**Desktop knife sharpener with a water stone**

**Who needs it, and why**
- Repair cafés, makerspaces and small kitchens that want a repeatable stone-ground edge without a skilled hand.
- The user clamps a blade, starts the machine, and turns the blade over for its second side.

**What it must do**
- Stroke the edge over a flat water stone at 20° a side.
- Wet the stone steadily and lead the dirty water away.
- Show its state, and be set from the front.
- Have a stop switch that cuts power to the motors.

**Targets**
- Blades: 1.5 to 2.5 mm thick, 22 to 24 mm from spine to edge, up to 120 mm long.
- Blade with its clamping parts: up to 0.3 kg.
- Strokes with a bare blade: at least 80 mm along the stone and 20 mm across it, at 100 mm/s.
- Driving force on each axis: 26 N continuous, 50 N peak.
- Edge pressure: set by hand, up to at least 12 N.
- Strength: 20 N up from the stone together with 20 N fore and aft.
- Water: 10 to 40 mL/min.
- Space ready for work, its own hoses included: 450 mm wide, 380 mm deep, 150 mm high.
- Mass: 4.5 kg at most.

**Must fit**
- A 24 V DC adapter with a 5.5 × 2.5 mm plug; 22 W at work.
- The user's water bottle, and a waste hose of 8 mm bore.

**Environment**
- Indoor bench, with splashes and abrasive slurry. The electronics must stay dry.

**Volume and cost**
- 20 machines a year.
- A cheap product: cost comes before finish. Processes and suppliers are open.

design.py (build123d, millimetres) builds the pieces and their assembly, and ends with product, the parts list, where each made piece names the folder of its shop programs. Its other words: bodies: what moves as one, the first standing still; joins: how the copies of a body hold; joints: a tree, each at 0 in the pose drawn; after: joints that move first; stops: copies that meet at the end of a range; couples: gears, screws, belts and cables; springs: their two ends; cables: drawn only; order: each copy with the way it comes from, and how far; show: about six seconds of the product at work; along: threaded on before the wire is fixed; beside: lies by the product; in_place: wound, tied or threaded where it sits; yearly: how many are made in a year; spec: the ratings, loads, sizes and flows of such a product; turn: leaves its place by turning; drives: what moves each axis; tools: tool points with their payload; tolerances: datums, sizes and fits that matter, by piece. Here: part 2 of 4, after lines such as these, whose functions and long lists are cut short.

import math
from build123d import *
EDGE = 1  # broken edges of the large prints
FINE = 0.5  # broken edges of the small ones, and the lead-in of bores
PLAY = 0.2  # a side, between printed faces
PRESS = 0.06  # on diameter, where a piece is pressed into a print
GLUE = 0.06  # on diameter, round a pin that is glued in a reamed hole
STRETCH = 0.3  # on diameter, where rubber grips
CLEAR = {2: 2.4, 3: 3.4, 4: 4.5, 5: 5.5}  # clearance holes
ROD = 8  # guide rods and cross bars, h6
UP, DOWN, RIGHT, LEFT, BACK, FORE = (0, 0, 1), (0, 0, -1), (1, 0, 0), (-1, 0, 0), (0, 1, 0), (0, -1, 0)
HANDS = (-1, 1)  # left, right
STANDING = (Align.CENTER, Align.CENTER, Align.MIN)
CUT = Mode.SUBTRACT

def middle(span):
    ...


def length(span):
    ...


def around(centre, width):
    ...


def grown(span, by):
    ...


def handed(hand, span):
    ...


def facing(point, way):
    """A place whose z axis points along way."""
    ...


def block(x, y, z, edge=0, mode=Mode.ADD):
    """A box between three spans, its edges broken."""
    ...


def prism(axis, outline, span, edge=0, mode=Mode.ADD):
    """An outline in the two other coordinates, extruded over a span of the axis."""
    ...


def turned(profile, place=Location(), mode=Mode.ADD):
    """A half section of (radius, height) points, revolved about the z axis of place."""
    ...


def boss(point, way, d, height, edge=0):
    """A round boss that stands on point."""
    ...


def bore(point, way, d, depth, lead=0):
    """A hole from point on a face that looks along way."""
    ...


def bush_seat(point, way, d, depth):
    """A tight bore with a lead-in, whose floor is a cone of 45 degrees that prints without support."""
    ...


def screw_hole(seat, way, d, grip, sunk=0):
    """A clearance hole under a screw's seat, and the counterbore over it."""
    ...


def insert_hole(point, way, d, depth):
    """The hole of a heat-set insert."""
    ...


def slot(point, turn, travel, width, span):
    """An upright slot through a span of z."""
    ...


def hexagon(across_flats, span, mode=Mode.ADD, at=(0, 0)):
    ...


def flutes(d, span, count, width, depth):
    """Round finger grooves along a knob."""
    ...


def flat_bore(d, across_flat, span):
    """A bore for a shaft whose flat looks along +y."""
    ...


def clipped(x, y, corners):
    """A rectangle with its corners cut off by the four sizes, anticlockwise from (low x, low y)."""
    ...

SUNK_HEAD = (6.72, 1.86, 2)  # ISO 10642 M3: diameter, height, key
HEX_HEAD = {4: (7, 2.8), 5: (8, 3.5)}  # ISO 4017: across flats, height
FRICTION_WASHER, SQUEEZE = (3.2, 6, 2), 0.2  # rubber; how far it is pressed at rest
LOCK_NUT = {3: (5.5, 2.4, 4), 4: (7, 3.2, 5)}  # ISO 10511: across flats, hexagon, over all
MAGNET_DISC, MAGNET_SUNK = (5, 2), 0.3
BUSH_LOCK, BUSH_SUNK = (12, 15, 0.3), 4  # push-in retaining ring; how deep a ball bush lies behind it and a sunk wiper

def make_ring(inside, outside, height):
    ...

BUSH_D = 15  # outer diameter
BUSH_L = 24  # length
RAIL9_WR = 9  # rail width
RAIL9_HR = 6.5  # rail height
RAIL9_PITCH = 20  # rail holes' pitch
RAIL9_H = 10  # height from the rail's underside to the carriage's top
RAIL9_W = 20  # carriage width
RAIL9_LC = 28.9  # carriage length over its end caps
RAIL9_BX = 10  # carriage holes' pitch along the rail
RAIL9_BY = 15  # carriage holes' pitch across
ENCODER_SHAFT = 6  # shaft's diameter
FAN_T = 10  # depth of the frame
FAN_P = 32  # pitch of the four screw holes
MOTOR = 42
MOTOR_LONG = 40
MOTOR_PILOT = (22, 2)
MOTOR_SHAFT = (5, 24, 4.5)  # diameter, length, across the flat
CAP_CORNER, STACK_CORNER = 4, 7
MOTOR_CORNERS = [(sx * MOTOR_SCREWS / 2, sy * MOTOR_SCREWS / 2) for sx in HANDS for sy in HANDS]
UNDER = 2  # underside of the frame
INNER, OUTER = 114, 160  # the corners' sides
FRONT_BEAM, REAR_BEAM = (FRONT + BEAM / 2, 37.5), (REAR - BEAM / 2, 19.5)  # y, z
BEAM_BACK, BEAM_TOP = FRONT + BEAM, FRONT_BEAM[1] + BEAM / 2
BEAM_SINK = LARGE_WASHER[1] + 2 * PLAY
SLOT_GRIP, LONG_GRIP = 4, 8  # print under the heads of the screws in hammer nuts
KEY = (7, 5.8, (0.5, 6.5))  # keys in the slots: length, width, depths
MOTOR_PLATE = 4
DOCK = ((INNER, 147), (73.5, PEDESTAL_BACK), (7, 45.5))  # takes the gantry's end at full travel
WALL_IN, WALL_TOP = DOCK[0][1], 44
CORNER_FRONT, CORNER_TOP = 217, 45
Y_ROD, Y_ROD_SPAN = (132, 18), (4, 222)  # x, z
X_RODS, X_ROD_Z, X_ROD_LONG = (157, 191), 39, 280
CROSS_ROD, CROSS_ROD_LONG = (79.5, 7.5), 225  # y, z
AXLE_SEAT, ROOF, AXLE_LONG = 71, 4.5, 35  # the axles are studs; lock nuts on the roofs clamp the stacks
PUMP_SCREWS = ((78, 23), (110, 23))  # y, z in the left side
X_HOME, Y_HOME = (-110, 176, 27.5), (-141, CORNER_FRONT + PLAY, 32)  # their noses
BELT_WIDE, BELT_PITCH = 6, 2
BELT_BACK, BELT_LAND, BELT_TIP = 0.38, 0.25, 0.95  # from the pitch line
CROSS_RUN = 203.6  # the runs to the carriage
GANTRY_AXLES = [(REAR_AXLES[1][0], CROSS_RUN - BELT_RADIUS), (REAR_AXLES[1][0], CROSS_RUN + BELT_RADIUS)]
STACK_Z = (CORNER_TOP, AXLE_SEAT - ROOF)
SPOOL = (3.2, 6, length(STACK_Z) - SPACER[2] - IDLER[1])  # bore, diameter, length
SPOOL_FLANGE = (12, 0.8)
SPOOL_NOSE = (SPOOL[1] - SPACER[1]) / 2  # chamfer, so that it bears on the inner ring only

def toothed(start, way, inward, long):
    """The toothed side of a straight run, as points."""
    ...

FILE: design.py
def make_spool():
    hole, d, long = SPOOL
    with BuildPart() as spool:
        boss((0, 0, 0), UP, d, long, SPOOL_NOSE)
        Cylinder(SPOOL_FLANGE[0] / 2, SPOOL_FLANGE[1], align=STANDING)
        Hole(hole / 2)
    return spool.part


# ---------------------------------------------------------------- gantry, drawn near the rear end of its travel

END_X, END_Y, END_Z = (114.5, 146), (151.5, 215), (8.5, CORNER_TOP)
END_STEP = (127.5, 0.5)  # the top is lower under the belts
WIPER = (BUSH_D + STRETCH, 3.5, 1)  # diameter, width, how far the gantry's front ones stand out; the others are sunk
WIPER_SEAT = END_Y[0] + WIPER[1] - WIPER[2]
END_BUSHES = (WIPER_SEAT + BUSH_LOCK[2], END_Y[1] - BUSH_SUNK - BUSH_L)
X_ROD_SEAT, X_ROD_MOUTH = X_ROD_LONG / 2 - END_X[0], 0.8  # the rods stand on their seats' floors, and are glued in a square jig
Y_MAGNET = (Y_HOME[0], END_Y[1], Y_HOME[2])  # in the left end's rear face
BUSH_STOP = 12  # bore between two bushes
CAP_X, CAP_Y, CAP_CORNER_CUT, CAP_SHOULDER = (113, 146), (190, END_Y[1]), 4.5, 4
CAP_LIP = (1.5, 1.5)  # under the roof's front edge: thickness, height
CAP_WALL, CAP_POST = 141, (131.5, 136.5)
CAP_TENON = ((132.2, 135.8), (199, 211), 3)
Y_RANGE = (END_Y[1] - CORNER_FRONT, END_Y[0] - DOCK[1][0])  # forward


def make_right_gantry_end():
    low_top = END_Z[1] - END_STEP[1]
    with BuildPart() as end:
        block(END_X, END_Y, (END_Z[0], low_top), EDGE)
        block((END_X[0], END_STEP[0]), END_Y, END_Z, EDGE)
        block((END_X[0], CAP_POST[0] - PLAY), (CAP_Y[0], END_Y[1]), END_Z, EDGE)
        bore((Y_ROD[0], END_Y[0], Y_ROD[1]), FORE, BUSH_STOP, length(END_Y))
        bush_seat((Y_ROD[0], END_Y[0], Y_ROD[1]), FORE, BUSH_D, END_BUSHES[0] + BUSH_L - END_Y[0])
        bush_seat((Y_ROD[0], END_Y[1], Y_ROD[1]), BACK, BUSH_D, BUSH_SUNK + BUSH_L)
        for y in X_RODS:
            bore((END_X[0], y, X_ROD_Z), LEFT, ROD + GLUE, X_ROD_SEAT, X_ROD_MOUTH)
        for x, y in GANTRY_AXLES:
            insert_hole((x, y, END_Z[1]), UP, 3, 5.5)
        block(grown(CAP_TENON[0], PLAY), grown(CAP_TENON[1], PLAY), (low_top - CAP_TENON[2] - FINE, END_Z[1]), mode=CUT)
    return end.part


def make_left_gantry_end():
    with BuildPart() as end:
        add(make_right_gantry_end())
        mirror(about=Plane.YZ, mode=Mode.REPLACE)
        bore(Y_MAGNET, BACK, MAGNET_DISC[0] + PLAY, MAGNET_DISC[1] + MAGNET_SUNK)
    return end.part


def make_right_gantry_cap():
    foot, under = END_Z[1] - END_STEP[1], AXLE_SEAT - ROOF
    with BuildPart() as cap:
        prism("z", clipped(CAP_X, CAP_Y, (CAP_CORNER_CUT, 0, 0, CAP_CORNER_CUT)), (foot, AXLE_SEAT), EDGE)
        prism("y", clipped(CAP_X, (foot, AXLE_SEAT), (0, CAP_SHOULDER / 2, CAP_SHOULDER, 0)), CAP_Y, mode=Mode.INTERSECT)
        block((CAP_X[0], CAP_WALL), CAP_Y, (foot, under - CAP_LIP[1]), mode=CUT)
        block((CAP_X[0], CAP_POST[0]), (CAP_Y[0] + CAP_LIP[0], CAP_Y[1]), (foot, under), mode=CUT)
        block(CAP_POST, grown(CAP_Y, -2 * EDGE), (foot, under))
        block(CAP_TENON[0], CAP_TENON[1], (foot - CAP_TENON[2], under), FINE)
        for x, y in GANTRY_AXLES:
            bore((x, y, under), DOWN, CLEAR[3], ROOF, 0.3)
    return cap.part


def make_left_gantry_cap():
    with BuildPart() as cap:
        add(make_right_gantry_cap())
        mirror(about=Plane.YZ, mode=Mode.REPLACE)
    return cap.part


def make_wiper():
    d, wide, _ = WIPER
    with BuildPart() as wiper:
        turned([(ROD / 2 + EDGE, 0), (d / 2, 0), (d / 2, wide - FINE), (d / 2 - FINE, wide), (ROD / 2 + 0.02, wide),
                (ROD / 2 + 0.02, wide - EDGE)])
    return wiper.part


# ---------------------------------------------------------------- carriage, x from its own middle

CARRIAGE_AT = 21
CARRIAGE_HALF, NOSE_HALF = 52.5, 49
CARRIAGE_Y, CARRIAGE_Z = (166, 201), (29.5, 57)
NOSE_FRONT, NOSE_TOP, DECK_FRONT = 138, 48.5, 154
ROD_TUNNEL = 10
EAR_X, EAR_Y, EAR_Z = (30.5, CARRIAGE_HALF), (186, CROSS_RUN - BELT_BACK), around(middle(STACK_Z), 17.5)
X_MAGNET = (X_HOME[0] + END_X[0] - CARRIAGE_HALF, X_HOME[1] + Y_RANGE[0], CARRIAGE_Z[0])  # in its underside
CLAMP_SCREWS, CLAMP_THICK = (36, 47), 4.5
TAIL_LONG = length(EAR_X)
X_RANGE = (-END_X[0] + CARRIAGE_HALF - CARRIAGE_AT, END_X[0] - CARRIAGE_HALF - CARRIAGE_AT)

PLATE_HALF, PLATE_Y, PLATE_Z = 35, (126, 135), (27, 91)
PLATE_GROOVE = (40, (129.2, 132.2), 4)  # in its lower edge, for the blade holder's tongue: length, span, depth
ARM_IN = 28.5  # the plate's two arms
POST_AT = (38.5, 162)
BOSS_D, BOSS_Z = 16, (CARRIAGE_Z[1], 84)
FLOAT_RAIL_Z, FLOAT_BLOCK_Z = 57.5, 59  # their middles
FLOAT_ROOM = (around(0, RAIL9_W + 2 * FINE), (PLATE_Y[1], PLATE_Y[1] + RAIL9_H))
FLOAT_SCREWS = [(hand * RAIL9_BY / 2, z) for hand in HANDS for z in around(FLOAT_BLOCK_Z, RAIL9_BX)]  # x, z
FLOAT_RAIL_SCREWS, FLOAT_GRIP = around(FLOAT_RAIL_Z, 2 * RAIL9_PITCH), 5.5
GUIDE_Y, GUIDE_TOP, GUIDE_BEVEL = (PLATE_Y[1] + FINE, 168), 81, 2.5
GUIDE_SCREWS, GUIDE_SEAT = [(hand * 10.5, 160) for hand in HANDS], 77
GUIDE_HEEL, HEEL_SCREWS = (184, 64), [(hand * 20, 176) for hand in HANDS]  # behind the block: its back and top
GUIDE_DENT = ((-19, 160.5), 5, 3.5, 0.6)  # place, length, width, depth
# The posts are M6 studs that only carry the springs' adjusters; they stand clear of the plate
POST_D, POST_LONG, POST_TOP_Z, POST_ROOM = 6, 50, 98.5, 8
SHIM, SHIM_SEAT, SHIM_ROOM = (6.4, 11, 1.6), 77.4, 12  # ISO 7092 M6 under each spring, in a counterbore
SLEEVE_D, SLEEVE_Z, SKIRT = 10, (87.5, 104), (8.5, 5)  # the skirt hides the spring: bore, depth
SPRING = {"wire": 0.6, "outer": 8, "active_coils": 5, "free_length": 18}  # 0.56 N/mm
SPRING_Z = (SHIM_SEAT + SHIM[2], SLEEVE_Z[0] + SKIRT[1])
KNOB_D, KNOB_Z = 18, (92, 105)
DOME = (13.5, 1.5, 4.5, 1)  # diameter, rim, height, how deep it sits
DOME_ROOM = (7, 3)  # for the post's end
FLOAT = KNOB_Z[0] - BOSS_Z[1]
ADJUST = (-FLOAT, POST_TOP_Z - SLEEVE_Z[0] + FINE)  # down until the knob locks the plate; up until it comes off
DOG = (21, 12, 3.5, 3)  # turn clamps: length, width, wing, corner
DOG_HUB, DOG_SEAT, DOG_NUT = (8, 2.6), 5.3, 2.4  # the lock nut lies so far behind the plate's face
DOG_RAMP = (3, 0.8)  # 15 degrees under the wings' edges; the holder's tang lifts them 0.4 against the rubber washers
DOGS = [((0, 85), 0), ((-18, 66.5), -30), ((18, 66.5), -70), ((0, 48), 0)]  # (x, z), angle


def carriage_bush_seats():
    """Mouth and way of the four ball bushes' seats."""
    return [((hand * half, y, X_ROD_Z), (hand, 0, 0)) for y, half in zip(X_RODS, (NOSE_HALF, CARRIAGE_HALF)) for hand in HANDS]


def make_carriage():
    with BuildPart() as carriage:
        block(around(0, 2 * CARRIAGE_HALF), CARRIAGE_Y, CARRIAGE_Z, EDGE)
        block(around(0, 2 * NOSE_HALF), (NOSE_FRONT, CARRIAGE_Y[1]), (CARRIAGE_Z[0], NOSE_TOP), EDGE)
        block(around(0, 2 * NOSE_HALF), (DECK_FRONT, CARRIAGE_Y[1]), CARRIAGE_Z, EDGE)
        for hand in HANDS:
            block(handed(hand, EAR_X), EAR_Y, EAR_Z, EDGE)
            insert_hole((hand * POST_AT[0], POST_AT[1], CARRIAGE_Z[1]), UP, POST_D, 9)
            for x in CLAMP_SCREWS:
                insert_hole((hand * x, EAR_Y[1], middle(EAR_Z)), BACK, 3, 7.5)
        block(FLOAT_ROOM[0], grown(FLOAT_ROOM[1], FINE), CARRIAGE_Z, mode=CUT)
        bore(X_MAGNET, DOWN, MAGNET_DISC[0] + PLAY, MAGNET_DISC[1] + MAGNET_SUNK)
        for y in X_RODS:
            bore((CARRIAGE_HALF, y, X_ROD_Z), RIGHT, ROD_TUNNEL, 2 * CARRIAGE_HALF)
        for mouth, way in carriage_bush_seats():
            bush_seat(mouth, way, BUSH_D, BUSH_SUNK + BUSH_L)
        for x, y in GUIDE_SCREWS + HEEL_SCREWS:
            insert_hole((x, y, CARRIAGE_Z[1]), UP, 3, 7.5)
    return carriage.part


def belt_teeth(long):
    """The toothed side of a belt's end, which lies along x with its teeth to +y."""
    return [(-long / 2, BELT_LAND), *toothed((-long / 2, 0), RIGHT, BACK, long), (long / 2, BELT_LAND)]


def make_belt_tail():
    with BuildPart() as tail:
        prism("z", [(-TAIL_LONG / 2, -BELT_BACK), *belt_teeth(TAIL_LONG), (TAIL_LONG / 2, -BELT_BACK)], around(0, BELT_WIDE))
    return tail.part


def make_belt_clamp():
    back = CLAMP_THICK - BELT_BACK
    with BuildPart() as clamp:
        prism("z", [(-TAIL_LONG / 2, back), *belt_teeth(TAIL_LONG), (TAIL_LONG / 2, back)], around(0, length(EAR_Z)))
        for hand in HANDS:
            screw_hole((hand * length(CLAMP_SCREWS) / 2, back, 0), BACK, 3, CLAMP_THICK)
    return clamp.part


def make_guide_block():
    x, (heel_back, heel_top) = around(0, 2 * (ARM_IN - FINE)), GUIDE_HEEL
    with BuildPart() as guide:
        block(x, GUIDE_Y, (CARRIAGE_Z[1], GUIDE_TOP), EDGE)
        block(x, (GUIDE_Y[0], DECK_FRONT - PLAY), (NOSE_TOP + FINE, GUIDE_TOP), EDGE)
        block(x, (GUIDE_Y[0], heel_back), (CARRIAGE_Z[1], heel_top), EDGE)
        prism("y", clipped(x, (NOSE_TOP, GUIDE_TOP), (0, 0, GUIDE_BEVEL, GUIDE_BEVEL)), (GUIDE_Y[0], heel_back), mode=Mode.INTERSECT)
        block(*FLOAT_ROOM, (NOSE_TOP, FLOAT_BLOCK_Z + RAIL9_LC / 2 + FINE), mode=CUT)
        block(around(0, RAIL9_WR + 2 * EDGE), (PLATE_Y[1], PLATE_Y[1] + RAIL9_HR + EDGE), (NOSE_TOP, GUIDE_TOP), mode=CUT)
        for sx, sz in FLOAT_SCREWS:
            seat = FLOAT_ROOM[1][1] + FLOAT_GRIP
            screw_hole((sx, seat, sz), BACK, 3, FLOAT_GRIP, heel_back - seat)
        for sx, sy in GUIDE_SCREWS:
            screw_hole((sx, sy, GUIDE_SEAT), UP, 3, GUIDE_SEAT - CARRIAGE_Z[1], GUIDE_TOP - GUIDE_SEAT)
        for sx, sy in HEEL_SCREWS:
            screw_hole((sx, sy, heel_top), UP, 3, heel_top - CARRIAGE_Z[1])
        place, long, wide, deep = GUIDE_DENT
        slot(place, 0, long, wide, (GUIDE_TOP - deep, GUIDE_TOP))
    return guide.part


def make_plate():
    side = [(PLATE_Y[0] + 2 * EDGE, BOSS_Z[0]), (POST_AT[1], BOSS_Z[0]), (POST_AT[1], BOSS_Z[1]),
            (POST_AT[1] - BOSS_D / 2, BOSS_Z[1]), (PLATE_Y[1], PLATE_Z[1]), (PLATE_Y[0] + 2 * EDGE, PLATE_Z[1])]
    with BuildPart() as plate:
        with BuildSketch(Plane.XZ.offset(-PLATE_Y[1])):
            with Locations((0, middle(PLATE_Z))):
                Rectangle(2 * PLATE_HALF, length(PLATE_Z))
        extrude(amount=length(PLATE_Y))
        for hand in HANDS:
            prism("x", side, handed(hand, (ARM_IN, PLATE_HALF)))
        fillet(plate.faces().sort_by(Axis.Y)[0].edges(), 2 * EDGE)
        for hand in HANDS:
            x, y = hand * POST_AT[0], POST_AT[1]
            boss((x, y, BOSS_Z[0]), UP, BOSS_D, length(BOSS_Z))
            block(handed(hand, (ARM_IN, POST_AT[0])), (y - BOSS_D / 2, y), BOSS_Z)
            bore((x, y, BOSS_Z[1]), UP, SHIM_ROOM, BOSS_Z[1] - SHIM_SEAT, FINE)
            bore((x, y, BOSS_Z[1]), UP, POST_ROOM, length(BOSS_Z))
        for (x, z), _ in DOGS:
            bore((x, PLATE_Y[0], z), FORE, CLEAR[3], length(PLATE_Y))
            with Locations(Pos(x, PLATE_Y[0], z) * Rot(-90, 0, 0)):
                hexagon(LOCK_NUT[3][0] + PLAY, (DOG_NUT, length(PLATE_Y)), CUT)
        for z in FLOAT_RAIL_SCREWS:
            insert_hole((0, PLATE_Y[1], z), BACK, 3, 7)
        long, y, deep = PLATE_GROOVE
        block(around(0, long), y, (PLATE_Z[0], PLATE_Z[0] + deep), mode=CUT)
    return plate.part


def make_sleeve():
    long = length(SLEEVE_Z)
    with BuildPart() as sleeve:
        boss((0, 0, 0), UP, SLEEVE_D, long, FINE)
        Hole(POST_D / 2)
        bore((0, 0, 0), DOWN, *SKIRT)
    return sleeve.part


def make_spring():
    return make_ring(SPRING["outer"] - 2 * SPRING["wire"], SPRING["outer"], length(SPRING_Z))


def make_adjuster_knob():
    r, high = KNOB_D / 2, length(KNOB_Z)
    with BuildPart() as knob:
        turned([(0, 0), (r - 1.5, 0), (r, 2.5), (r, high - 2), (r - 1.5, high), (0, high)])
        flutes(KNOB_D, (3, high), 10, 3.4, 0.7)
        bore((0, 0, 0), DOWN, SLEEVE_D - PRESS, SLEEVE_Z[1] - KNOB_Z[0], FINE)
        bore((0, 0, high), UP, DOME[0] + PLAY, DOME[3])
    return knob.part


def make_knob_cap():
    d, rim, high, _ = DOME
    with BuildPart() as cap:
        with BuildSketch(Plane.XZ):
            with BuildLine():
                Polyline((0, high), (0, 0), (d / 2, 0), (d / 2, rim))
                EllipticalCenterArc((0, rim), d / 2, high - rim, arc_size=90)
            make_face()
        revolve(axis=Axis.Z)
        bore((0, 0, 0), DOWN, *DOME_ROOM)
    return cap.part


def make_turn_clamp():
    """Its hub stands on z = 0; the wings ride up on the blade holder's tang."""
    long, wide, wing, corner = DOG
    with BuildPart() as clamp:
        with BuildSketch(Plane.XY.offset(DOG_HUB[1])):
            Polygon(*clipped(around(0, long), around(0, wide), [corner] * 4), align=None)
            fillet(vertices(), corner / 2)
        extrude(amount=wing)
        chamfer(clamp.faces().sort_by(Axis.Z)[-1].edges(), FINE)
        for hand in HANDS:
            prism("x", [(hand * (wide / 2 - DOG_RAMP[0]), DOG_HUB[1]), (hand * wide / 2, DOG_HUB[1]),
                        (hand * wide / 2, DOG_HUB[1] + DOG_RAMP[1])], around(0, long), mode=CUT)
        Cylinder(DOG_HUB[0] / 2, DOG_HUB[1] + EDGE, align=STANDING)
        Hole(CLEAR[3] / 2)
        bore((0, 0, DOG_HUB[1] + wing), UP, FRICTION_WASHER[1] + EDGE, DOG_HUB[1] + wing - DOG_SEAT + FRICTION_WASHER[2] - SQUEEZE)
    return clamp.part


# ---------------------------------------------------------------- blade holder, drawn as it sits on the plate
# Its ledge lies under the plate with a tongue in the groove, and these take the stone's push, drag and twist; the four turn clamps
# keep its tang on the plate's face. With the clamps upright and the plate lifted it comes off forward. A steel jaw clamps the blade
# up against a seat at the bevel's angle: 1 to 3 thick, 20 to 27 from spine to edge, to 140 long. The edge lies 36 to 42 ahead of
# the plate, and lifts it by 2 to 5 on a new stone. The holder is off the plate, and lies behind the left rear corner

BEVEL = 20  # degrees
SHOE_WIDE, SHOE_THICK, LEDGE = PLATE_GROOVE[0] - 2 * PLAY, 7, 3
TANG_WIDE, TANG_THICK, TANG_TOP = 23.4, 3, 86
HOOK_IN = PLATE_GROOVE[2] - FINE  # the tongue's height, by which the holder is lowered to come off
RIB = (13, 54)  # two ribs beside the lowest clamp: inner face, top
DOG_ROOM = (23, 4.5)  # for that clamp to turn in: diameter, depth
SPINE_AT = (108.5, 30.5)  # y, z of the blade's spine on the seat; the next sizes run from there up the slope
SEAT_FROM, SPINE_STOP, JAW_HEEL = -12, ((0, 2), 0.8), ((11.5, 13.5), 2)  # spans, and how far they stand out
JAW_FROM = -6  # the seat reaches past the jaw's tip, so that a thin blade, which only that tip grips, can't rock
JAW_WIDE, JAW_THICK, JAW_CORNER = 31, 3, 2
JAW_LAND = 0.5  # the tip's underside is ground to this at the bevel's angle, and so runs level over the stone
JAW_SCREWS, JAW_SCREW_LONG = [(hand * 7, 5.5) for hand in HANDS], 12  # tightened to 0.5 N m
SLOPE = Pos(0, *SPINE_AT) * Rot(BEVEL, 0, 0)
JAW = SLOPE * Pos(0, 0, -JAW_HEEL[1] - JAW_THICK)


def on_slope(up, out):
    """The y and z of a point that lies so far up the slope, and so far over the seat."""
    point = (SLOPE * Pos(0, up, out)).position
    return point.Y, point.Z


def make_blade_holder():
    x, face, under = around(0, SHOE_WIDE), PLATE_Y[0], PLATE_Z[0] - LEDGE
    tongue, front = grown(PLATE_GROOVE[1], -PLAY), face - TANG_THICK
    root = (face - SPINE_AT[0]) / math.cos(math.radians(BEVEL))
    with BuildPart() as holder:
        prism("x", [on_slope(SEAT_FROM, 0), on_slope(root, 0), (face, on_slope(root, SHOE_THICK)[1]), on_slope(0, SHOE_THICK),
                    on_slope(SEAT_FROM, SHOE_THICK / 2)], x)
        block(x, (front, face), (under, RIB[1]))
        block(around(0, TANG_WIDE), (front, face), (under, TANG_TOP))
        block(x, (front, tongue[1]), (under, PLATE_Z[0]))
        prism("x", clipped(tongue, (under, PLATE_Z[0] + HOOK_IN), (0, 0, FINE, FINE)), x)
        for hand in HANDS:
            prism("x", [on_slope(0, SHOE_THICK), on_slope(root, 0), (face, RIB[1]), (front, RIB[1])], handed(hand, (RIB[0], x[1])))
            prism("x", [on_slope(SPINE_STOP[0][1], 0), on_slope(SPINE_STOP[0][1], -JAW_HEEL[1] - JAW_THICK), (front, under), (face, under),
                        on_slope(root, 0)], handed(hand, (JAW_WIDE / 2 + FINE, x[1])))  # cheeks beside the jaw
        with Locations(SLOPE):
            block(x, SPINE_STOP[0], (-SPINE_STOP[1], EDGE))
            block(x, (JAW_HEEL[0][0], root - TANG_THICK / 2), (-JAW_HEEL[1], EDGE))
            for point in JAW_SCREWS:
                screw_hole((*point, SHOE_THICK), UP, 4, SHOE_THICK)
        bore((0, front, DOGS[-1][0][1]), BACK, *DOG_ROOM)
        for (_, z), _ in (DOGS[0], DOGS[-1]):  # the upper and the lower clamp pass through upright
            block(around(0, DOG[1] + 2 * FINE), (front, face), (z - DOG_ROOM[0] / 2 + FINE, z + DOG_ROOM[0] / 2 + HOOK_IN), mode=CUT)
    return holder.part


def make_blade_jaw():
    """Its underside is z = 0."""
    span, ground = (JAW_FROM, JAW_HEEL[0][1] - FINE), JAW_THICK - JAW_LAND
    with BuildPart() as jaw:
        with BuildSketch():
            with Locations((0, middle(span))):
                RectangleRounded(JAW_WIDE, length(span), JAW_CORNER)
            with Locations(*JAW_SCREWS):
                Circle(4 / 2, mode=CUT)
        extrude(amount=JAW_THICK)
        prism("x", [(JAW_FROM, 0), (JAW_FROM + ground / math.tan(math.radians(BEVEL)), 0), (JAW_FROM, ground)], around(0, JAW_WIDE), mode=CUT)
    return jaw.part


# ---------------------------------------------------------------- tray and stone, x from the tray's middle

TRAY_AT = -4
TRAY_HALF, TRAY_WALL, TRAY_BACK, TRAY_Z = 84, 8, 99, (2.5, 21)
SILL_HALF, SILL_Y = 88, (47.5, 57.5)
TRAY_TAIL, TAIL_WALL = [(78, 106), (55, 112.5)], 2  # corners of the rim behind the stone, and its thickness
# The stone stands 4 above every rim, so that a blade can overhang; as it wears, plastic sheet is packed under it
STONE, STONE_BED = (144, 44, 12), 13
STONE_FRONT = SILL_Y[1] + PLAY
STONE_LUG = (8, 2, 6)  # length, thickness, height
SUMP_WALL, SUMP_FLOOR, SUMP_FALL, GUTTER = 3, 5, 2.5, (10.5, 17)  # the floor falls to the drain
TRAY_EARS, TRAY_EAR = 60, (14, 43)  # place; width and top
DRAIN, DRAIN_AT = (9, 6.6, 14), 76  # spigot for an 8 mm waste hose that hangs over the bench's edge: diameter, bore, length
BARB = (10, 4)  # diameter, length

def make_tray():
    inside, sump = TRAY_HALF - TRAY_WALL, TRAY_HALF - SUMP_WALL
    stone_side, stone_back = STONE[0] / 2 + PLAY, STONE_FRONT + STONE[1] + PLAY
    long, thick, high = STONE_LUG
    tail = [(TRAY_TAIL[0][0], SILL_Y[1]), *TRAY_TAIL]
    basin = [(inside, SILL_Y[1]), (inside, TRAY_TAIL[0][1] - TAIL_WALL + FINE), (TRAY_TAIL[1][0], TRAY_TAIL[1][1] - TAIL_WALL)]
    d, hole, reach = DRAIN
    with BuildPart() as tray:
        block(around(0, 2 * TRAY_HALF), (BEAM_BACK, TRAY_BACK), TRAY_Z, EDGE)
        block(around(0, 2 * SILL_HALF), SILL_Y, TRAY_Z, EDGE)
        prism("z", tail + [(-x, y) for x, y in reversed(tail)], TRAY_Z, FINE)
        prism("z", basin + [(-x, y) for x, y in reversed(basin)], (STONE_BED, TRAY_Z[1]), mode=CUT)
        prism("y", [(-sump, SUMP_FLOOR + SUMP_FALL), (DRAIN_AT - hole, SUMP_FLOOR), (sump, SUMP_FLOOR), (sump, TRAY_Z[1]), (-sump, TRAY_Z[1])],
              (BEAM_BACK + SLOT_GRIP, SILL_Y[0]), mode=CUT)
        for hand in HANDS:
            block(handed(hand, (stone_side, inside)), (SILL_Y[0], SILL_Y[1] + SUMP_WALL), GUTTER, mode=CUT)  # under the sill to the sump
            for y in (STONE_FRONT + 1.5 * long, stone_back - 1.5 * long):
                block(handed(hand, (stone_side, stone_side + thick)), around(y, long), (STONE_BED, STONE_BED + high))
            block(around(hand * TRAY_EARS, long), (stone_back, stone_back + thick), (STONE_BED, STONE_BED + high))
            block(around(hand * TRAY_EARS, TRAY_EAR[0]), (BEAM_BACK, BEAM_BACK + SLOT_GRIP), (TRAY_Z[0], TRAY_EAR[1]), FINE)
            screw_hole((hand * TRAY_EARS, BEAM_BACK + SLOT_GRIP, FRONT_BEAM[1]), BACK, 4, SLOT_GRIP)
        bore((SILL_HALF, *CROSS_ROD), RIGHT, ROD + PLAY, 2 * SILL_HALF)
        block(around(0, 2 * SILL_HALF), around(CROSS_ROD[0], ROD + PLAY), (0, CROSS_ROD[1]), mode=CUT)
        spigot = Vector(DRAIN_AT, BEAM_BACK + EDGE, SUMP_FLOOR + hole / 2 + PLAY)
        turned([(0, 0), (d / 2, 0), (d / 2, reach - BARB[1]), (BARB[0] / 2, reach - BARB[1]), (d / 2 - PLAY, reach), (0, reach)], facing(spigot, FORE))
        bore(spigot - (0, reach, 0), FORE, hole, reach + SLOT_GRIP)
    return tray.part


def make_stone():
    with BuildPart() as stone:
        Box(*STONE, align=(Align.CENTER, Align.MIN, Align.MIN))
        chamfer(stone.edges(), FINE)
    return stone.part


# ---------------------------------------------------------------- water rail, x from its own middle

RAIL_AT, RAIL_Z = -6, (62.5, 73.5)
RAIL_RADIUS, RAIL_APEX, RAIL_BAND, RAIL_HALF = 225, 74.5, 10, 68
STEM, STEM_FRONT, STEM_BLEND = 12, 41, 5
TONGUE_FRONT, TONGUE_Z, STEM_FOOT = 27, (42, 48), 8  # it reaches forward under the hanger
HOSE, HOSE_BORE = 6.4, 3.2  # silicone, 1/8 x 1/4 inch
HOSE_Z, HOSE_SEAT, HOSE_SOCKET = 68.4, HOSE - STRETCH, 12
DUCT, DUCT_BORE = (-11, 11), 4  # along the bow: angles, diameter
DRIPS, DRIP = (-10, 0, 10), 1.5  # the outlets under it: angles, diameter
HANGER_WIDE, HANGER_Y, HANGER_Z, HANGER_BREAK = 15, (15, 34.5), (51, 65), 2.5
LEG_Y, LEG_TENON = (TONGUE_FRONT, HANGER_Y[1]), (8, 1.5)


def make_water_rail():
    centre, duct = RAIL_APEX - RAIL_RADIUS, RAIL_RADIUS - RAIL_BAND / 2
    with BuildPart() as rail:
        with BuildSketch(Plane.XY.offset(RAIL_Z[0])) as plan:
            with Locations((0, centre)):
                Circle(RAIL_RADIUS)
                Circle(RAIL_RADIUS - RAIL_BAND, mode=CUT)
            with Locations((0, STEM_FRONT)):
                Rectangle(2 * RAIL_HALF, RAIL_APEX, align=(Align.CENTER, Align.MIN), mode=Mode.INTERSECT)
                Rectangle(STEM, centre + duct - STEM_FRONT, align=(Align.CENTER, Align.MIN))
            fillet([v for v in plan.vertices() if abs(v.X) < STEM and STEM_FRONT + EDGE < v.Y < RAIL_APEX - EDGE], STEM_BLEND)
        extrude(amount=length(RAIL_Z))
        upright = rail.edges().filter_by(Axis.Z)
        chamfer(rail.edges() - [e for e in upright if abs(e.center().X) < RAIL_HALF / 2], EDGE)
        block(around(0, STEM), (STEM_FRONT, STEM_FRONT + STEM_FOOT), (TONGUE_Z[0], RAIL_Z[0] + 2 * EDGE), EDGE)
        block(around(0, STEM), (TONGUE_FRONT, STEM_FRONT + STEM_FOOT), TONGUE_Z, FINE)
        bore((0, STEM_FRONT, HOSE_Z), FORE, HOSE_SEAT, HOSE_SOCKET, 0.3)
        bore((0, STEM_FRONT, HOSE_Z), FORE, HOSE_BORE, centre + duct - STEM_FRONT)
        outward = Vector(BACK).rotate(Axis.Z, DUCT[0])
        with BuildSketch(Plane(origin=Vector(0, centre, HOSE_Z) + outward * duct, z_dir=outward.cross(Vector(UP))), mode=Mode.PRIVATE) as section:
            Circle(DUCT_BORE / 2)
        revolve(section.sketch, Axis((0, centre, 0), UP), length(DUCT), mode=CUT)
        for angle in DRIPS:
            bore(Vector(0, centre, RAIL_Z[0]) + Vector(0, duct).rotate(Axis.Z, angle), DOWN, DRIP, HOSE_Z - RAIL_Z[0])
        block(around(0, LEG_TENON[0] + 2 * PLAY), grown(LEG_Y, PLAY), (TONGUE_Z[1] - LEG_TENON[1], TONGUE_Z[1]), mode=CUT)
        with Locations(facing((0, middle(LEG_Y), TONGUE_Z[0]), DOWN)):
            CounterSinkHole(CLEAR[3] / 2, SUNK_HEAD[0] / 2, length(TONGUE_Z), 90)
    return rail.part


# ---------------------------------------------------------------- jointed arm; its pieces lie along x from the ball's centre

BALL_AT, BALL = (-95, 9, 72), 17
HEADING, RISE = -24.5, 6
ARM = Pos(BALL_AT) * Rot(0, 0, HEADING) * Rot(0, -RISE, 0)
SOCKET_WIDE, SOCKET_TOP, SOCKET_GAP = 28, 74.5, 0.6
BASE_X, BASE_Y, BASE_TOP, BASE_SCREW = (-90, -57), (0, 25), 60, -69
BASE_KEY = ((-104, -77), 3)  # in the beam's slot
PINCH_Z, HEEL = 60, 1  # the bolt close under the ball; the jaw's heel
BALL_RELIEF = 12  # both seats are hollow in the middle, so that the ball wedges in two rings
BALL_KNOB, BALL_KNOB_GRIP = (15, 14), 10
NECK = (6.4, 16)  # diameter, end
NECK_PIN, NECK_PIN_FROM = (4, 30), -2  # hardened core of the neck
LINK = [(4.5, 16), (6, 34), (7, 35), (7, 48), (6, 49), (6, 55), (5, 56)]  # radius, place
ARM_ROD, ARM_ROD_FROM, ARM_ROD_SEAT = 42, 36, ROD + PLAY
ELBOW_AT, ELBOW_X, ELBOW_Y, ELBOW_Z = 84, (-16, 27), (-11.5, 7.5), (-6, 6)
ELBOW_NOSE = [(0, 6), (5, 3), (14, 0.8)]  # its two facets: from the end, and under the friction face
ELBOW_RING = 22  # the friction face stands on a low ring
ELBOW_D, KNUCKLE = 19, 5  # the friction faces; the forearm's eye, which lies on the block
ELBOW_KNOB = (21, 16)
ELBOW_LUG, ELBOW_SWING = ((4, 7.5), 3, 70), (-30, 5)  # two stop lugs: radii, height, angle; degrees
ELBOW = ARM * Pos(ELBOW_AT, 0, 0)
HANGER_EYE = Vector(RAIL_AT, HANGER_Y[0], 62)  # where the forearm enters the hanger
FOREARM_TURN, FOREARM_FROM = 98, (19, 3)  # its root on the eye: angle; radius and height
FOREARM_LUG = (12, (-4, 12))  # diameter, span
FOREARM_ROOT = (ELBOW * Rot(0, 0, FOREARM_TURN) * Pos(FOREARM_FROM[0], 0, FOREARM_FROM[1])).position
FOREARM = facing(FOREARM_ROOT, HANGER_EYE - FOREARM_ROOT)
ARM_LIFT = 35
LOCKS_OFF = (6.5, 17)  # travel until the ball's and the elbow's knob leave their threads


def ball_seat():
    """The ball's seat and the neck's way, for base and jaw; x and y from the ball's centre."""
    with Locations((0, 0, BALL_AT[2])):
        Sphere(BALL / 2, mode=CUT)
        Cylinder(BALL_RELIEF / 2, BALL + 2 * PLAY, rotation=(90, 0, 0), mode=CUT)
    with Locations(Pos(0, 0, BALL_AT[2]) * Rot(0, 0, HEADING) * Rot(0, -RISE, 0)):  # the neck's cradle
        bore((0, 0, 0), LEFT, NECK[0] + 2 * EDGE, NECK[1] - 2 * EDGE)
        turned([(0, NECK[1] - 3), (6, NECK[1] - 3), (6.5, 2 * SOCKET_WIDE), (0, 2 * SOCKET_WIDE)], Rot(0, 90, 0), CUT)
        block((0, NECK[1]), around(0, NECK[0] + 2 * EDGE), (0, BALL), mode=CUT)


def make_arm_base():
    bx, by, _ = BALL_AT
    with BuildPart() as base:
        boss((0, 0, BEAM_TOP), UP, SOCKET_WIDE, SOCKET_TOP - BEAM_TOP, EDGE)
        block(around(0, SOCKET_WIDE), (-SOCKET_WIDE, 0), (BEAM_TOP, SOCKET_TOP), mode=CUT)
        prism("z", [(0, 0), (SOCKET_WIDE / 2 + PLAY, 0), (SOCKET_WIDE / 2 + PLAY, BASE_Y[0] - by), (BASE_X[1] - bx, BASE_Y[0] - by),
                    (BASE_X[1] - bx, BASE_Y[1] - by), (BASE_X[0] - bx, BASE_Y[1] - by)], (BEAM_TOP, BASE_TOP))
        chamfer([e for e in base.edges() if e.center().X > BASE_X[1] - bx - EDGE and e.center().Z > BEAM_TOP]
                + [e for e in base.edges().filter_by(Axis.X) if e.center().Z == BASE_TOP and abs(e.center().Y) > 5], EDGE)
        block((BASE_KEY[0][0] - bx, BASE_KEY[0][1] - bx), around(FRONT_BEAM[0] - by, KEY[1]),
              (BEAM_TOP - BASE_KEY[1], BEAM_TOP + EDGE), FINE)
        ball_seat()
        insert_hole((0, 0, PINCH_Z), FORE, 4, 8)
        screw_hole((BASE_SCREW - bx, FRONT_BEAM[0] - by, BEAM_TOP + LONG_GRIP), UP, 4, LONG_GRIP, BASE_TOP - BEAM_TOP - LONG_GRIP)
    return base.part


def make_arm_jaw():
    x, low = around(0, SOCKET_WIDE), BEAM_TOP + 0.3
    with BuildPart() as jaw:
        block(x, (-SOCKET_WIDE / 2, SOCKET_WIDE / 2), (low, SOCKET_TOP), EDGE)
        block(x, (0, SOCKET_WIDE), (low, SOCKET_TOP), mode=CUT)
        block(x, (-SOCKET_GAP, 0), (low + HEEL, SOCKET_TOP), mode=CUT)
        ball_seat()
        prism("z", [(0, 0), (SOCKET_WIDE, 0), (SOCKET_WIDE, SOCKET_WIDE * math.tan(math.radians(HEADING)))],
              (BALL_AT[2] - 5, SOCKET_TOP), mode=CUT)  # behind the neck
        screw_hole((0, -SOCKET_WIDE / 2, PINCH_Z), FORE, 4, SOCKET_WIDE)
    return jaw.part


def make_ball_knob():
    d, high = BALL_KNOB
    with BuildPart() as knob:
        turned([(0, 0), (d / 2 - EDGE, 0), (d / 2, EDGE), (d / 2, high - EDGE), (d / 2 - EDGE, high), (0, high)])
        flutes(d, (0, high), 16, 1.6, 0.5)
        Hole(CLEAR[4] / 2)
        hexagon(HEX_HEAD[4][0] + PLAY, (BALL_KNOB_GRIP, high), CUT)
    return knob.part


def make_ball_link():
    with BuildPart() as link:
        Sphere(BALL / 2)
        turned([(0, 0), (NECK[0] / 2, 0), (NECK[0] / 2, NECK[1] - 1.5), *LINK, (0, LINK[-1][1])], Rot(0, 90, 0))
        bore((LINK[-1][1], 0, 0), RIGHT, ARM_ROD_SEAT, LINK[-1][1] - ARM_ROD_FROM, 0.3)
        bore((ARM_ROD_FROM, 0, 0), RIGHT, NECK_PIN[0] + PLAY, ARM_ROD_FROM - NECK_PIN_FROM, 0.3)
    return link.part


def make_arm_rod():
    return make_ring(ROD - 2, ROD, ARM_ROD)


def sectors(radii, angle, middle_angle, span, mode=Mode.ADD):
    """Two opposite parts of a ring."""
    with BuildPart(mode=Mode.PRIVATE) as sector:
        with BuildSketch(Plane.XZ):
            with Locations((middle(radii), middle(span))):
                Rectangle(length(radii), length(span))
        revolve(axis=Axis.Z, revolution_arc=angle)
    with PolarLocations(0, 2, middle_angle - angle / 2):
        add(sector.part, mode=mode)


def make_elbow_block():
    (x0, x1), (z0, z1) = ELBOW_X, ELBOW_Z
    radii, high, angle = ELBOW_LUG
    with BuildPart() as elbow:
        nose = [(x1 - back, z1 - down) for back, down in ELBOW_NOSE]
        prism("y", [(x0, z0), (x1, z0), *nose, (x0, nose[-1][1])], ELBOW_Y, FINE)
        boss((0, 0, z0), UP, ELBOW_RING, length(ELBOW_Z), FINE)
        Hole(CLEAR[5] / 2)
        hexagon(HEX_HEAD[5][0] + PLAY, (z0, z0 + HEX_HEAD[5][1]), CUT)
        bore((x0, 0, 0), LEFT, ARM_ROD_SEAT, ARM_ROD_FROM + ARM_ROD - ELBOW_AT - x0, 0.3)
        sectors(grown(radii, PLAY), angle + length(ELBOW_SWING) + 4, 90, (z1 - high - FINE, z1), CUT)
    return elbow.part


def make_knuckle():
    z = (ELBOW_Z[1], ELBOW_Z[1] + KNUCKLE)
    d, span = FOREARM_LUG
    radii, high, angle = ELBOW_LUG
    with BuildPart() as knuckle:
        boss((0, 0, z[0]), UP, ELBOW_D, KNUCKLE, FINE)
        with Locations(Rot(0, 0, FOREARM_TURN)):
            block((0, FOREARM_FROM[0] + EDGE), around(0, d - EDGE), z, FINE)
        with Locations(ELBOW.inverse() * FOREARM):
            boss((0, 0, span[0]), UP, d, length(span), FINE)
            bore((0, 0, span[1]), UP, ARM_ROD_SEAT, span[1], 0.3)
        sectors(radii, angle, 90 - middle(ELBOW_SWING), (z[0] - high, z[0]))
        Hole(CLEAR[5] / 2)
    return knuckle.part


def make_elbow_knob():
    d, high = ELBOW_KNOB
    with BuildPart() as knob:
        turned([(0, 0), (d / 2 - EDGE, 0), (d / 2, EDGE), (d / 2, high - FINE), (d / 2 - FINE, high), (0, high)])
        flutes(d, (0, high), 10, 4, 0.9)
        Hole(CLEAR[5] / 2)
        insert_hole((0, 0, 0), DOWN, 5, 7)
    return knob.part


def make_hanger():
    with BuildPart() as hanger:
        prism("x", clipped(HANGER_Y, HANGER_Z, (0, 0, HANGER_BREAK, 0)), around(0, HANGER_WIDE), EDGE)
        block(around(0, STEM), LEG_Y, (TONGUE_Z[1], middle(HANGER_Z)), FINE)
        block(around(0, LEG_TENON[0]), LEG_Y, (TONGUE_Z[1] - LEG_TENON[1], TONGUE_Z[1] + EDGE), 0.3)
        insert_hole((0, middle(LEG_Y), TONGUE_Z[1] - LEG_TENON[1]), DOWN, 3, 7)
        with Locations(Pos(-RAIL_AT, 0, 0) * FOREARM):
            bore((0, 0, ARM_ROD / 2), DOWN, ARM_ROD_SEAT, ARM_ROD / 2)
    return hanger.part


# ---------------------------------------------------------------- peristaltic pump, x and y from its axis

PUMP_AT = (-183, 23.5)
PUMP_X, PUMP_Y, PUMP_Z = (-34, -OUTER - PUMP_AT[0]), (-26.5, 35.5), (17, 61)
PUMP_CHIN = (10, 54)  # the left side runs in by this much below this height
PUMP_LID_TOP = 68
PUMP_FLANGE = UNDER + MOTOR_LONG  # the motor hangs under the track
FIN = [(-5, PUMP_Y[1] - 2 * EDGE), (PUMP_X[1], PUMP_Y[1] - 2 * EDGE), (PUMP_X[1], 96.5), (5, 96.5), (-1, 80.5)]
FIN_GRIP = 6
TRACK, TRACK_FLOOR, TRACK_Z = 17, 45.5, 53.5  # radius, floor, the hose's height
# A ledge in the housing and a ring on the lid keep the flattened hose, 9.2 wide, on the rollers
HOSE_GROOVE, LEDGE_R = around(TRACK_Z, 10), 14
CHANNEL = HOSE - 2 * STRETCH  # the ways to the ports are open on top, and pinch the hose so that it can't creep
# The floor is closed over the motor, with a lip round the shaft; a leak runs out through the left side
SHAFT_LIP, WEEP = (6, 8.4, 1.5), (4, 3.5)  # bore, diameter, height; width, height
PUMP_CORNERS = MOTOR_CORNERS[1:]  # three screws hold the motor; its fourth corner lies under the intake's channel
ROLLERS, ROLLER_CIRCLE, ROLLER = 3, 9.2, (3, 5.2, 10, 4)  # two 623 bearings each; they shut the hose to 2.8
ROLLER_PIN = 14
ROTOR_R, CHEEK, ROTOR_LIP = 13.5, 3, (4.6, 0.5)
ROTOR_TURN = 60
ROTOR_HUB, HUB_SCREW = (14, 5.5), (2.2, 5)  # on the cap: diameter, height; its set screw on the shaft's flat: height, length
PORTS = [(-16, -19), (-9, 20.5)]  # in, out
TOWERS = [((-14, -19.5), 15, 15, 80), ((-9, 22), 14, 0, 86)]  # centre, corner radius, angle, top
PORT_COLLAR = (10, 1.5)
PORT_ROOM, PORT_GRIP = 7.4, 2.5  # the hose slides through the towers, and only a short land at the top grips it
LID_SCREWS, LID_SEAT = [(-27, -5), (-24, 30.5)], 64.5  # from above, behind the towers
COUPLER = (13, 6, (73, 91))  # in-line plug of the pump's lead
COUPLER_AT = (-11, TOWERS[1][0][1] + TOWERS[1][1] * math.cos(math.radians(30)))
PUMP = Pos(*PUMP_AT, 0)

BARREL_MOUTH, BARREL_END = (-219.5, 2, 100), (-203, -45, 47)
BARREL, BARREL_WALL, BARREL_LONG = 11.7, 0.8, 73
NOZZLE = (4.4, 2.2, 8)  # Luer slip cone, ISO 80369-7: diameter at its root, bore, length
BUNG_SPAN, BAND_SPAN = (7, 13), (8, 13)
TICKS = (21, 3.5, 13, 3)  # first, pitch, count, every how many is long
SYRINGE = Location(Plane(origin=BARREL_MOUTH, x_dir=(Vector(BARREL_END) - Vector(BARREL_MOUTH)).cross(Vector(UP)),
                         z_dir=Vector(BARREL_END) - Vector(BARREL_MOUTH)))

INTAKE_RUN = [(-213, -7, 14), (-212.5, 20, 14), (-212, 55, 15), (-205, 75, 31), (-198, 77, 58), (-197, 76, 82), (-197, 72, 108),
              (-202, 65, 123), (-208, 56, 129), (-211, 44, 126), (-210, 30, 117), (-204, 13, 101)]
OUTLET_RUN = [(-192, 40, 105), (-196, 30, 123), (-203, 19, 131), (-211, 12, 125), (-219, 8, 111)]
FEED_RUN = [(-189, -63, 34), (-163, -71, 34), (-134, -69, 45), (-117, -57, 58), (-108, -38, 72), (-100, -24, 80), (-91, -11, 84),
            (-79, -7, 86), (-64, -14, 88), (-53, -21, 90), (-43, -23, 90), (-34, -17, 91), (-26, -9, 92), (-17, 0, 89.5), (-9, 9, 81)]
HOSE_STEP = 30
FEED_LANDING = 28  # from here it lies on the hanger


def rollers():
    return PolarLocations(ROLLER_CIRCLE, ROLLERS, ROTOR_TURN)


def roller_points():
    return [(place.position.X, place.position.Y) for place in rollers().local_locations]


def track_ends():
    """Where the hose leaves the track along a tangent, to each port."""
    r = TRACK - HOSE / 2
    return [(Vector(port).normalized() * r).rotate(Axis.Z, turn * math.degrees(math.acos(r / Vector(port).length)))
            for port, turn in zip(PORTS, (1, -1))]


def hose_channels(wide, span):
    for port, start in zip(PORTS, track_ends()):
        way = Vector(port) - start
        slot(start + way * 0.53, math.degrees(math.atan2(way.Y, way.X)), way.length * 1.06, wide, span)


def make_pump_housing():
    (x0, x1), (z0, z1) = PUMP_X, PUMP_Z
    with BuildPart() as housing:
        prism("y", [(x0 + PUMP_CHIN[0], z0), (x1, z0), (x1, z1 + EDGE), (x0, z1 + EDGE), (x0, PUMP_CHIN[1])], PUMP_Y, EDGE)
        block(PUMP_X, PUMP_Y, (z1, z1 + EDGE), mode=CUT)
        prism("z", FIN, (z0, WALL_TOP), EDGE)
        boss((x1, FRONT_BEAM[0] - PUMP_AT[1], FRONT_BEAM[1]), RIGHT, BEAM_SINK - 2 * PLAY, 4, FINE)
        pocket = around(0, MOTOR + 3 * PLAY)
        prism("z", clipped(pocket, pocket, [CAP_CORNER] * 4), (z0, PUMP_FLANGE), mode=CUT)
        bore((0, 0, z1), UP, 2 * TRACK, z1 - HOSE_GROOVE[0], FINE)
        bore((0, 0, z1), UP, 2 * LEDGE_R, z1 - TRACK_FLOOR)
        bore((0, 0, PUMP_FLANGE), DOWN, MOTOR_PILOT[0] + PLAY, MOTOR_PILOT[1] + PLAY)
        boss((0, 0, TRACK_FLOOR), UP, *SHAFT_LIP[1:])
        Hole(SHAFT_LIP[0] / 2)
        block((x0, EDGE - LEDGE_R), around(0, WEEP[0]), (TRACK_FLOOR, TRACK_FLOOR + WEEP[1]), mode=CUT)
        hose_channels(CHANNEL, (HOSE_GROOVE[0] + EDGE, z1))
        for x, y in PUMP_CORNERS:
            screw_hole((x, y, PUMP_FLANGE + MOTOR_PLATE), UP, 3, MOTOR_PLATE, z1 - PUMP_FLANGE - MOTOR_PLATE)
        for x, y in LID_SCREWS:
            insert_hole((x, y, z1), UP, 3, 7)
        for y, z in PUMP_SCREWS:
            screw_hole((x1 - FIN_GRIP, y - PUMP_AT[1], z), LEFT, 3, FIN_GRIP, -x0)
    return housing.part


def make_pump_lid():
    under = PUMP_Z[1]
    with BuildPart() as lid:
        block(PUMP_X, PUMP_Y, (under - EDGE, PUMP_LID_TOP), EDGE)
        block(PUMP_X, PUMP_Y, (under - EDGE, under), mode=CUT)
        boss((0, 0, under), DOWN, 2 * (TRACK - PLAY), under - HOSE_GROOVE[1], 0.3)
        bore((0, 0, HOSE_GROOVE[1]), DOWN, 2 * LEDGE_R, under - HOSE_GROOVE[1] + FINE)
        hose_channels(PORT_ROOM, (HOSE_GROOVE[1], under))
        for (centre, radius, angle, top), port in zip(TOWERS, PORTS):
            corners = [Vector(centre) + Vector(radius, 0).rotate(Axis.Z, angle + 60 * k) for k in range(6)]
            prism("z", [(p.X, p.Y) for p in corners], (PUMP_LID_TOP - EDGE, top), EDGE)
            boss((*port, top), UP, *PORT_COLLAR, edge=FINE)
            bore((*port, top + PORT_COLLAR[1]), UP, HOSE - STRETCH, top + PORT_COLLAR[1] - under, 0.3)
            bore((*port, under), DOWN, PORT_ROOM, top + PORT_COLLAR[1] - PORT_GRIP - under, EDGE)
        bore((0, 0, under), DOWN, ROTOR_HUB[0] + 2 * EDGE, ROTOR_HUB[1] + FINE)
        for x, y in LID_SCREWS:
            screw_hole((x, y, LID_SEAT), UP, 3, LID_SEAT - under, PUMP_LID_TOP - LID_SEAT)
    return lid.part


def rotor_cheek():
    """One cheek with its lips for the bearings' inner rings, which face up from z = 0."""
    boss((0, 0, 0), DOWN, 2 * ROTOR_R, CHEEK, FINE)
    with rollers():
        Cylinder(ROTOR_LIP[0] / 2, ROTOR_LIP[1], align=STANDING)


def make_pump_rotor():
    room = 2 * (ROLLER[3] + ROTOR_LIP[1])
    with BuildPart() as rotor:
        rotor_cheek()
        with BuildSketch():
            Circle(ROLLER_CIRCLE)
            with rollers():
                Circle(ROLLER[2] / 2 + 0.3, mode=CUT)
        extrude(amount=room)
        with rollers():
            Hole((ROLLER[0] + GLUE) / 2)
        flat_bore(MOTOR_SHAFT[0] + PLAY / 2, MOTOR_SHAFT[2] + PLAY / 2, (-CHEEK, room))
        bore((0, 0, -CHEEK), DOWN, SHAFT_LIP[1] + 2 * FINE, SHAFT_LIP[2])
    return rotor.part


def make_rotor_cap():
    with BuildPart() as cap:
        rotor_cheek()
        mirror(about=Plane.XY, mode=Mode.REPLACE)
        with rollers():
            Hole((ROLLER[0] + GLUE) / 2)
        boss((0, 0, CHEEK), UP, *ROTOR_HUB, edge=0.3)
        flat_bore(MOTOR_SHAFT[0] + PLAY / 2, MOTOR_SHAFT[2] + PLAY / 2, (0, CHEEK + ROTOR_HUB[1]))
        insert_hole((0, ROTOR_HUB[0] / 2, CHEEK + HUB_SCREW[0]), BACK, 3, ROTOR_HUB[0] / 2)
    return cap.part


def make_coupler():
    wide, thick, z = COUPLER
    with BuildPart() as coupler:
        block(around(0, wide), (0, thick), (z[0], middle(z) + 2), FINE)
        block(around(0, wide - EDGE), (FINE, thick - FINE), z, FINE)
        block(around(0, wide / 3), (thick - EDGE, thick + EDGE), around(middle(z), 7), 0.3)  # latch
    return coupler.part


def make_barrel():
    """Its mouth is z = 0."""
    r, (d, hole, long) = BARREL / 2, NOZZLE
    first, pitch, count, every = TICKS
    with BuildPart() as barrel:
        turned([(r, 0), (r, BARREL_LONG - EDGE), (r - EDGE, BARREL_LONG), (d / 2, BARREL_LONG), ((d - 0.06 * long) / 2, BARREL_LONG + long),
                (hole / 2, BARREL_LONG + long), (hole / 2, BARREL_LONG - BARREL_WALL), (r - BARREL_WALL, BARREL_LONG - 2),
                (r - BARREL_WALL, 0)])
        for k in range(count):
            z = first + k * pitch
            with BuildSketch(Plane.XZ.rotated((0, 0, -140)), mode=Mode.PRIVATE) as tick:
                with Locations((r, z)):
                    Rectangle(0.4, 0.4)
            revolve(tick.sketch, Axis.Z, 35 if k % every else 70, mode=CUT)
    return barrel.part


def make_bung():
    return make_ring(HOSE - STRETCH, BARREL - 2 * BARREL_WALL + STRETCH, length(BUNG_SPAN))


def make_band():
    return make_ring(BARREL - STRETCH, BARREL + 1.6, length(BAND_SPAN))


def bend(points, ways):
    """A free run of hose through points, as pairs of tangent arcs."""
    guide = Spline(*points, tangents=ways, tangent_scalars=(1, 1), mode=Mode.PRIVATE)
    count = max(1, round(guide.length / HOSE_STEP))
    for k in range(count):
        (start, first), (end, last) = ((guide @ (n / count), guide % (n / count)) for n in (k, k + 1))
        chord, spread = end - start, 2 * (1 - first.dot(last))
        ahead = chord.dot(first + last)
        leg = (math.sqrt(ahead ** 2 + spread * chord.dot(chord)) - ahead) / spread
        joint = (start + end + (first - last) * leg) / 2
        arc = TangentArc(start, joint, tangent=first)
        TangentArc(joint, end, tangent=arc % 1)


def hose_along(path):
    with BuildSketch(Plane(origin=path @ 0, z_dir=path % 0), mode=Mode.PRIVATE) as section:
        Circle(HOSE / 2)
        Circle(HOSE_BORE / 2, mode=CUT)
    sweep(section.sketch, path)


def on_syringe(z):
    return (SYRINGE * Pos(0, 0, z)).position


def make_pump_hose():
    centre, way = Vector(*PUMP_AT, TRACK_Z), on_syringe(1) - on_syringe(0)
    ends, rise = [centre + end for end in track_ends()], PUMP_Z[1] + 3 - TRACK_Z
    ways = [(centre + Vector(port) - end).normalized() for port, end in zip(PORTS, ends)]
    level = [centre + Vector(port) - way * rise for port, way in zip(PORTS, ways)]
    low = [centre + Vector(*port, rise) for port in PORTS]
    high = [Vector(PUMP_AT) + Vector(*port, tower[3] + 2) for port, tower in zip(PORTS, TOWERS)]
    with BuildPart() as hose:
        with BuildLine(mode=Mode.PRIVATE) as path:
            bend([*INTAKE_RUN, high[0]], (BACK, DOWN))
            Line(high[0], low[0])
            TangentArc(low[0], level[0], tangent=DOWN)
            Line(level[0], ends[0])
            ThreePointArc(ends[0], centre + (TRACK - HOSE / 2, 0), ends[1])
            Line(ends[1], level[1])
            TangentArc(level[1], low[1], tangent=ways[1])
            Line(low[1], high[1])
            bend([high[1], *OUTLET_RUN, on_syringe(0)], (UP, way))
            Line(on_syringe(0), on_syringe(BUNG_SPAN[1]))
        hose_along(path.wire())
    return hose.part


# ---------------------------------------------------------------- control box
# Its own x runs right and its own y up the slope, from the lid's rear left corner; the lid's face is z = 0.

BOX_AT, BOX_LEAN = (-53, -11.2, 54), 15
BOX = Pos(BOX_AT) * Rot(BOX_LEAN, 0, 0)
BOX_X, BOX_Y, BOX_DEEP = (0, 111), (-77, 0), 24
BOX_NOTCH = (97.5, -49.5)
BOX_WALL, BOX_FLOOR, LID = 2, 2, 4
BOX_INSET = 2.5  # the right wall stands back under the lid
BRACKET_X, BRACKET_FRONT, BRACKET_SCREWS = (-66, 69.5), -11, (-59.5, 62.5)  # on the frame
VENT = ((17, 52), (-19, -5))
VENT_HOOD = (1.6, 1.5, 2, 14)  # wall, rim on the lid, sill, height
SCREEN = ((15, 59.5), (-66.5, -41))
GLASS, GLASS_TOP, GLASS_THICK = (46.5, 27.5), -2.5, 2.5  # 1.9 inch display
SCREEN_BOARD, SCREEN_HOLES = (58, 30, 1.2), (53, 25)
SCREEN_AT = (middle(SCREEN[0]), middle(SCREEN[1]), GLASS_TOP - GLASS_THICK)
COVERS = [[(0, -37), (26, -37), (26, -21), (0, -21)], [(85, -32), (111, -32), (111, -15), (92, -15)]]
COVER_THICK, COVER_SEAT = 1.2, -0.9  # each holds on its screw's head by a magnet
BOX_POSTS, POST_TOP, BOX_SEAT = [(6.5, -25), (102, -22.5)], -9, -4.6  # the lid's screws lie under the covers
DIAL_AT, DIAL = (73, -55), (22, 20, 13, 1)  # diameters at foot and top, height, gap under it
DIAL_SCREW = (10, 4)  # its insert at the rear: radius, height
DIAL_SEAL, SEAL_DEEP = (ENCODER_SHAFT + 0.04, 10, 2), 3  # rubber ring round the shaft, below its flat; depth of its seat in the lid
BOARD_X, BOARD_Y, BOARD_TOP, BOARD_THICK = (11, 88), (-73, -4), -17.4, 1.6
BOARD_HOLES = [(14.5, -23.5), (84.5, -36.5), (14.5, -69.5), (84.5, -69.5)]
CONVERTER_ROOM = ((67.5, 82), (-72.6, -62.5), (-LID, -2))  # in the lid, over the step-down module
DRIVERS = [(32, -16), (49, -16), (66, -16)]  # A, pump, B
DRIVER, DRIVER_ROWS, HEADER = (15.2, 20.3, 1.6), 12.7, 2.54  # DRV8825 carrier
SINK = (9, 5, 1.2)  # side, height, chip under it
INLET_AT, STOP_AT = (-10.5, -13.5), (-37, -12.5)  # y, z in the right wall
LEAD_SLOTS, LEAD_SILL = [(-19, -9), (-41, -31)], -18
LEAD_TIE, ANCHOR = 8.6, (3.5, (-3.9, -1.9))  # a tie's loop; the strip that it binds a lead to, from the loop's middle
LEFT_TIES = [(5.5, middle(y), -14.4) for y in LEAD_SLOTS]
FLOOR_TIE = (97, -9, ANCHOR[1][1] - BOX_DEEP)
REAR_SLOT = (73.5, 88.5)  # for the right motor's XH plug, 12.3 wide; open on top, so that the board goes in plugged
BOX_FOOT_X, BOX_FOOT_Y = (5, 34), (-76, -67)
FOOT_BLEND, FOOT_TOE = 4.5, -81  # the toe narrows in two hollow blends: radius, and their centres' place
FOOT_SCREW = (23, -71)
FOOT_RECESS, FOOT_SPLAY = 0.6, 7
# A 40 mm fan in a recess under the floor blows round the board and out past the drivers, through the lid's vent and the leads' slots
FAN_AT = (DRIVERS[1][0], -22.5, FOOT_RECESS - BOX_DEEP)  # the middle of its outlet
FAN_INSERT, FAN_SCREW_LONG = 3, 16
GUARD_THICK, GUARD_RIM, GUARD_BARS = FAN_SCREW_LONG - FAN_T - FAN_INSERT, (1.6, 2), (1.2, 8, 4)  # rim: wall, height; bars: width, pitch, count

HOOK_BLOCK, HOOK_PLATE = (-100, BRACKET_X[0] - FINE), -113.5  # cable holder: its block; the left end of its plate
HOOK_SCREWS = ((-104, SLOT_GRIP), (-80.5, LONG_GRIP))  # x, grip
HOOKS = [(-95, -32), (-133, -22)]  # x, tip
HOOK = (8, (25, 32), 5, 37)  # width, span, thickness and top of the tip


def box_outline(inset=0, right=0):
    (x0, x1), (y0, y1), (nx, ny) = grown(BOX_X, -inset), grown(BOX_Y, -inset), BOX_NOTCH
    return [(x0, y0), (nx - inset, y0), (nx - inset, ny + inset), (x1 - right, ny + inset), (x1 - right, y1), (x0, y1)]


def screen_holes():
    return [(SCREEN_AT[0] + sx * SCREEN_HOLES[0] / 2, SCREEN_AT[1] + sy * SCREEN_HOLES[1] / 2) for sx in HANDS for sy in HANDS]


def fan_holes():
    return [(x, y) for x in around(FAN_AT[0], FAN_P) for y in around(FAN_AT[1], FAN_P)]


def driver_pins():
    return GridLocations(DRIVER_ROWS, HEADER, 2, 8)
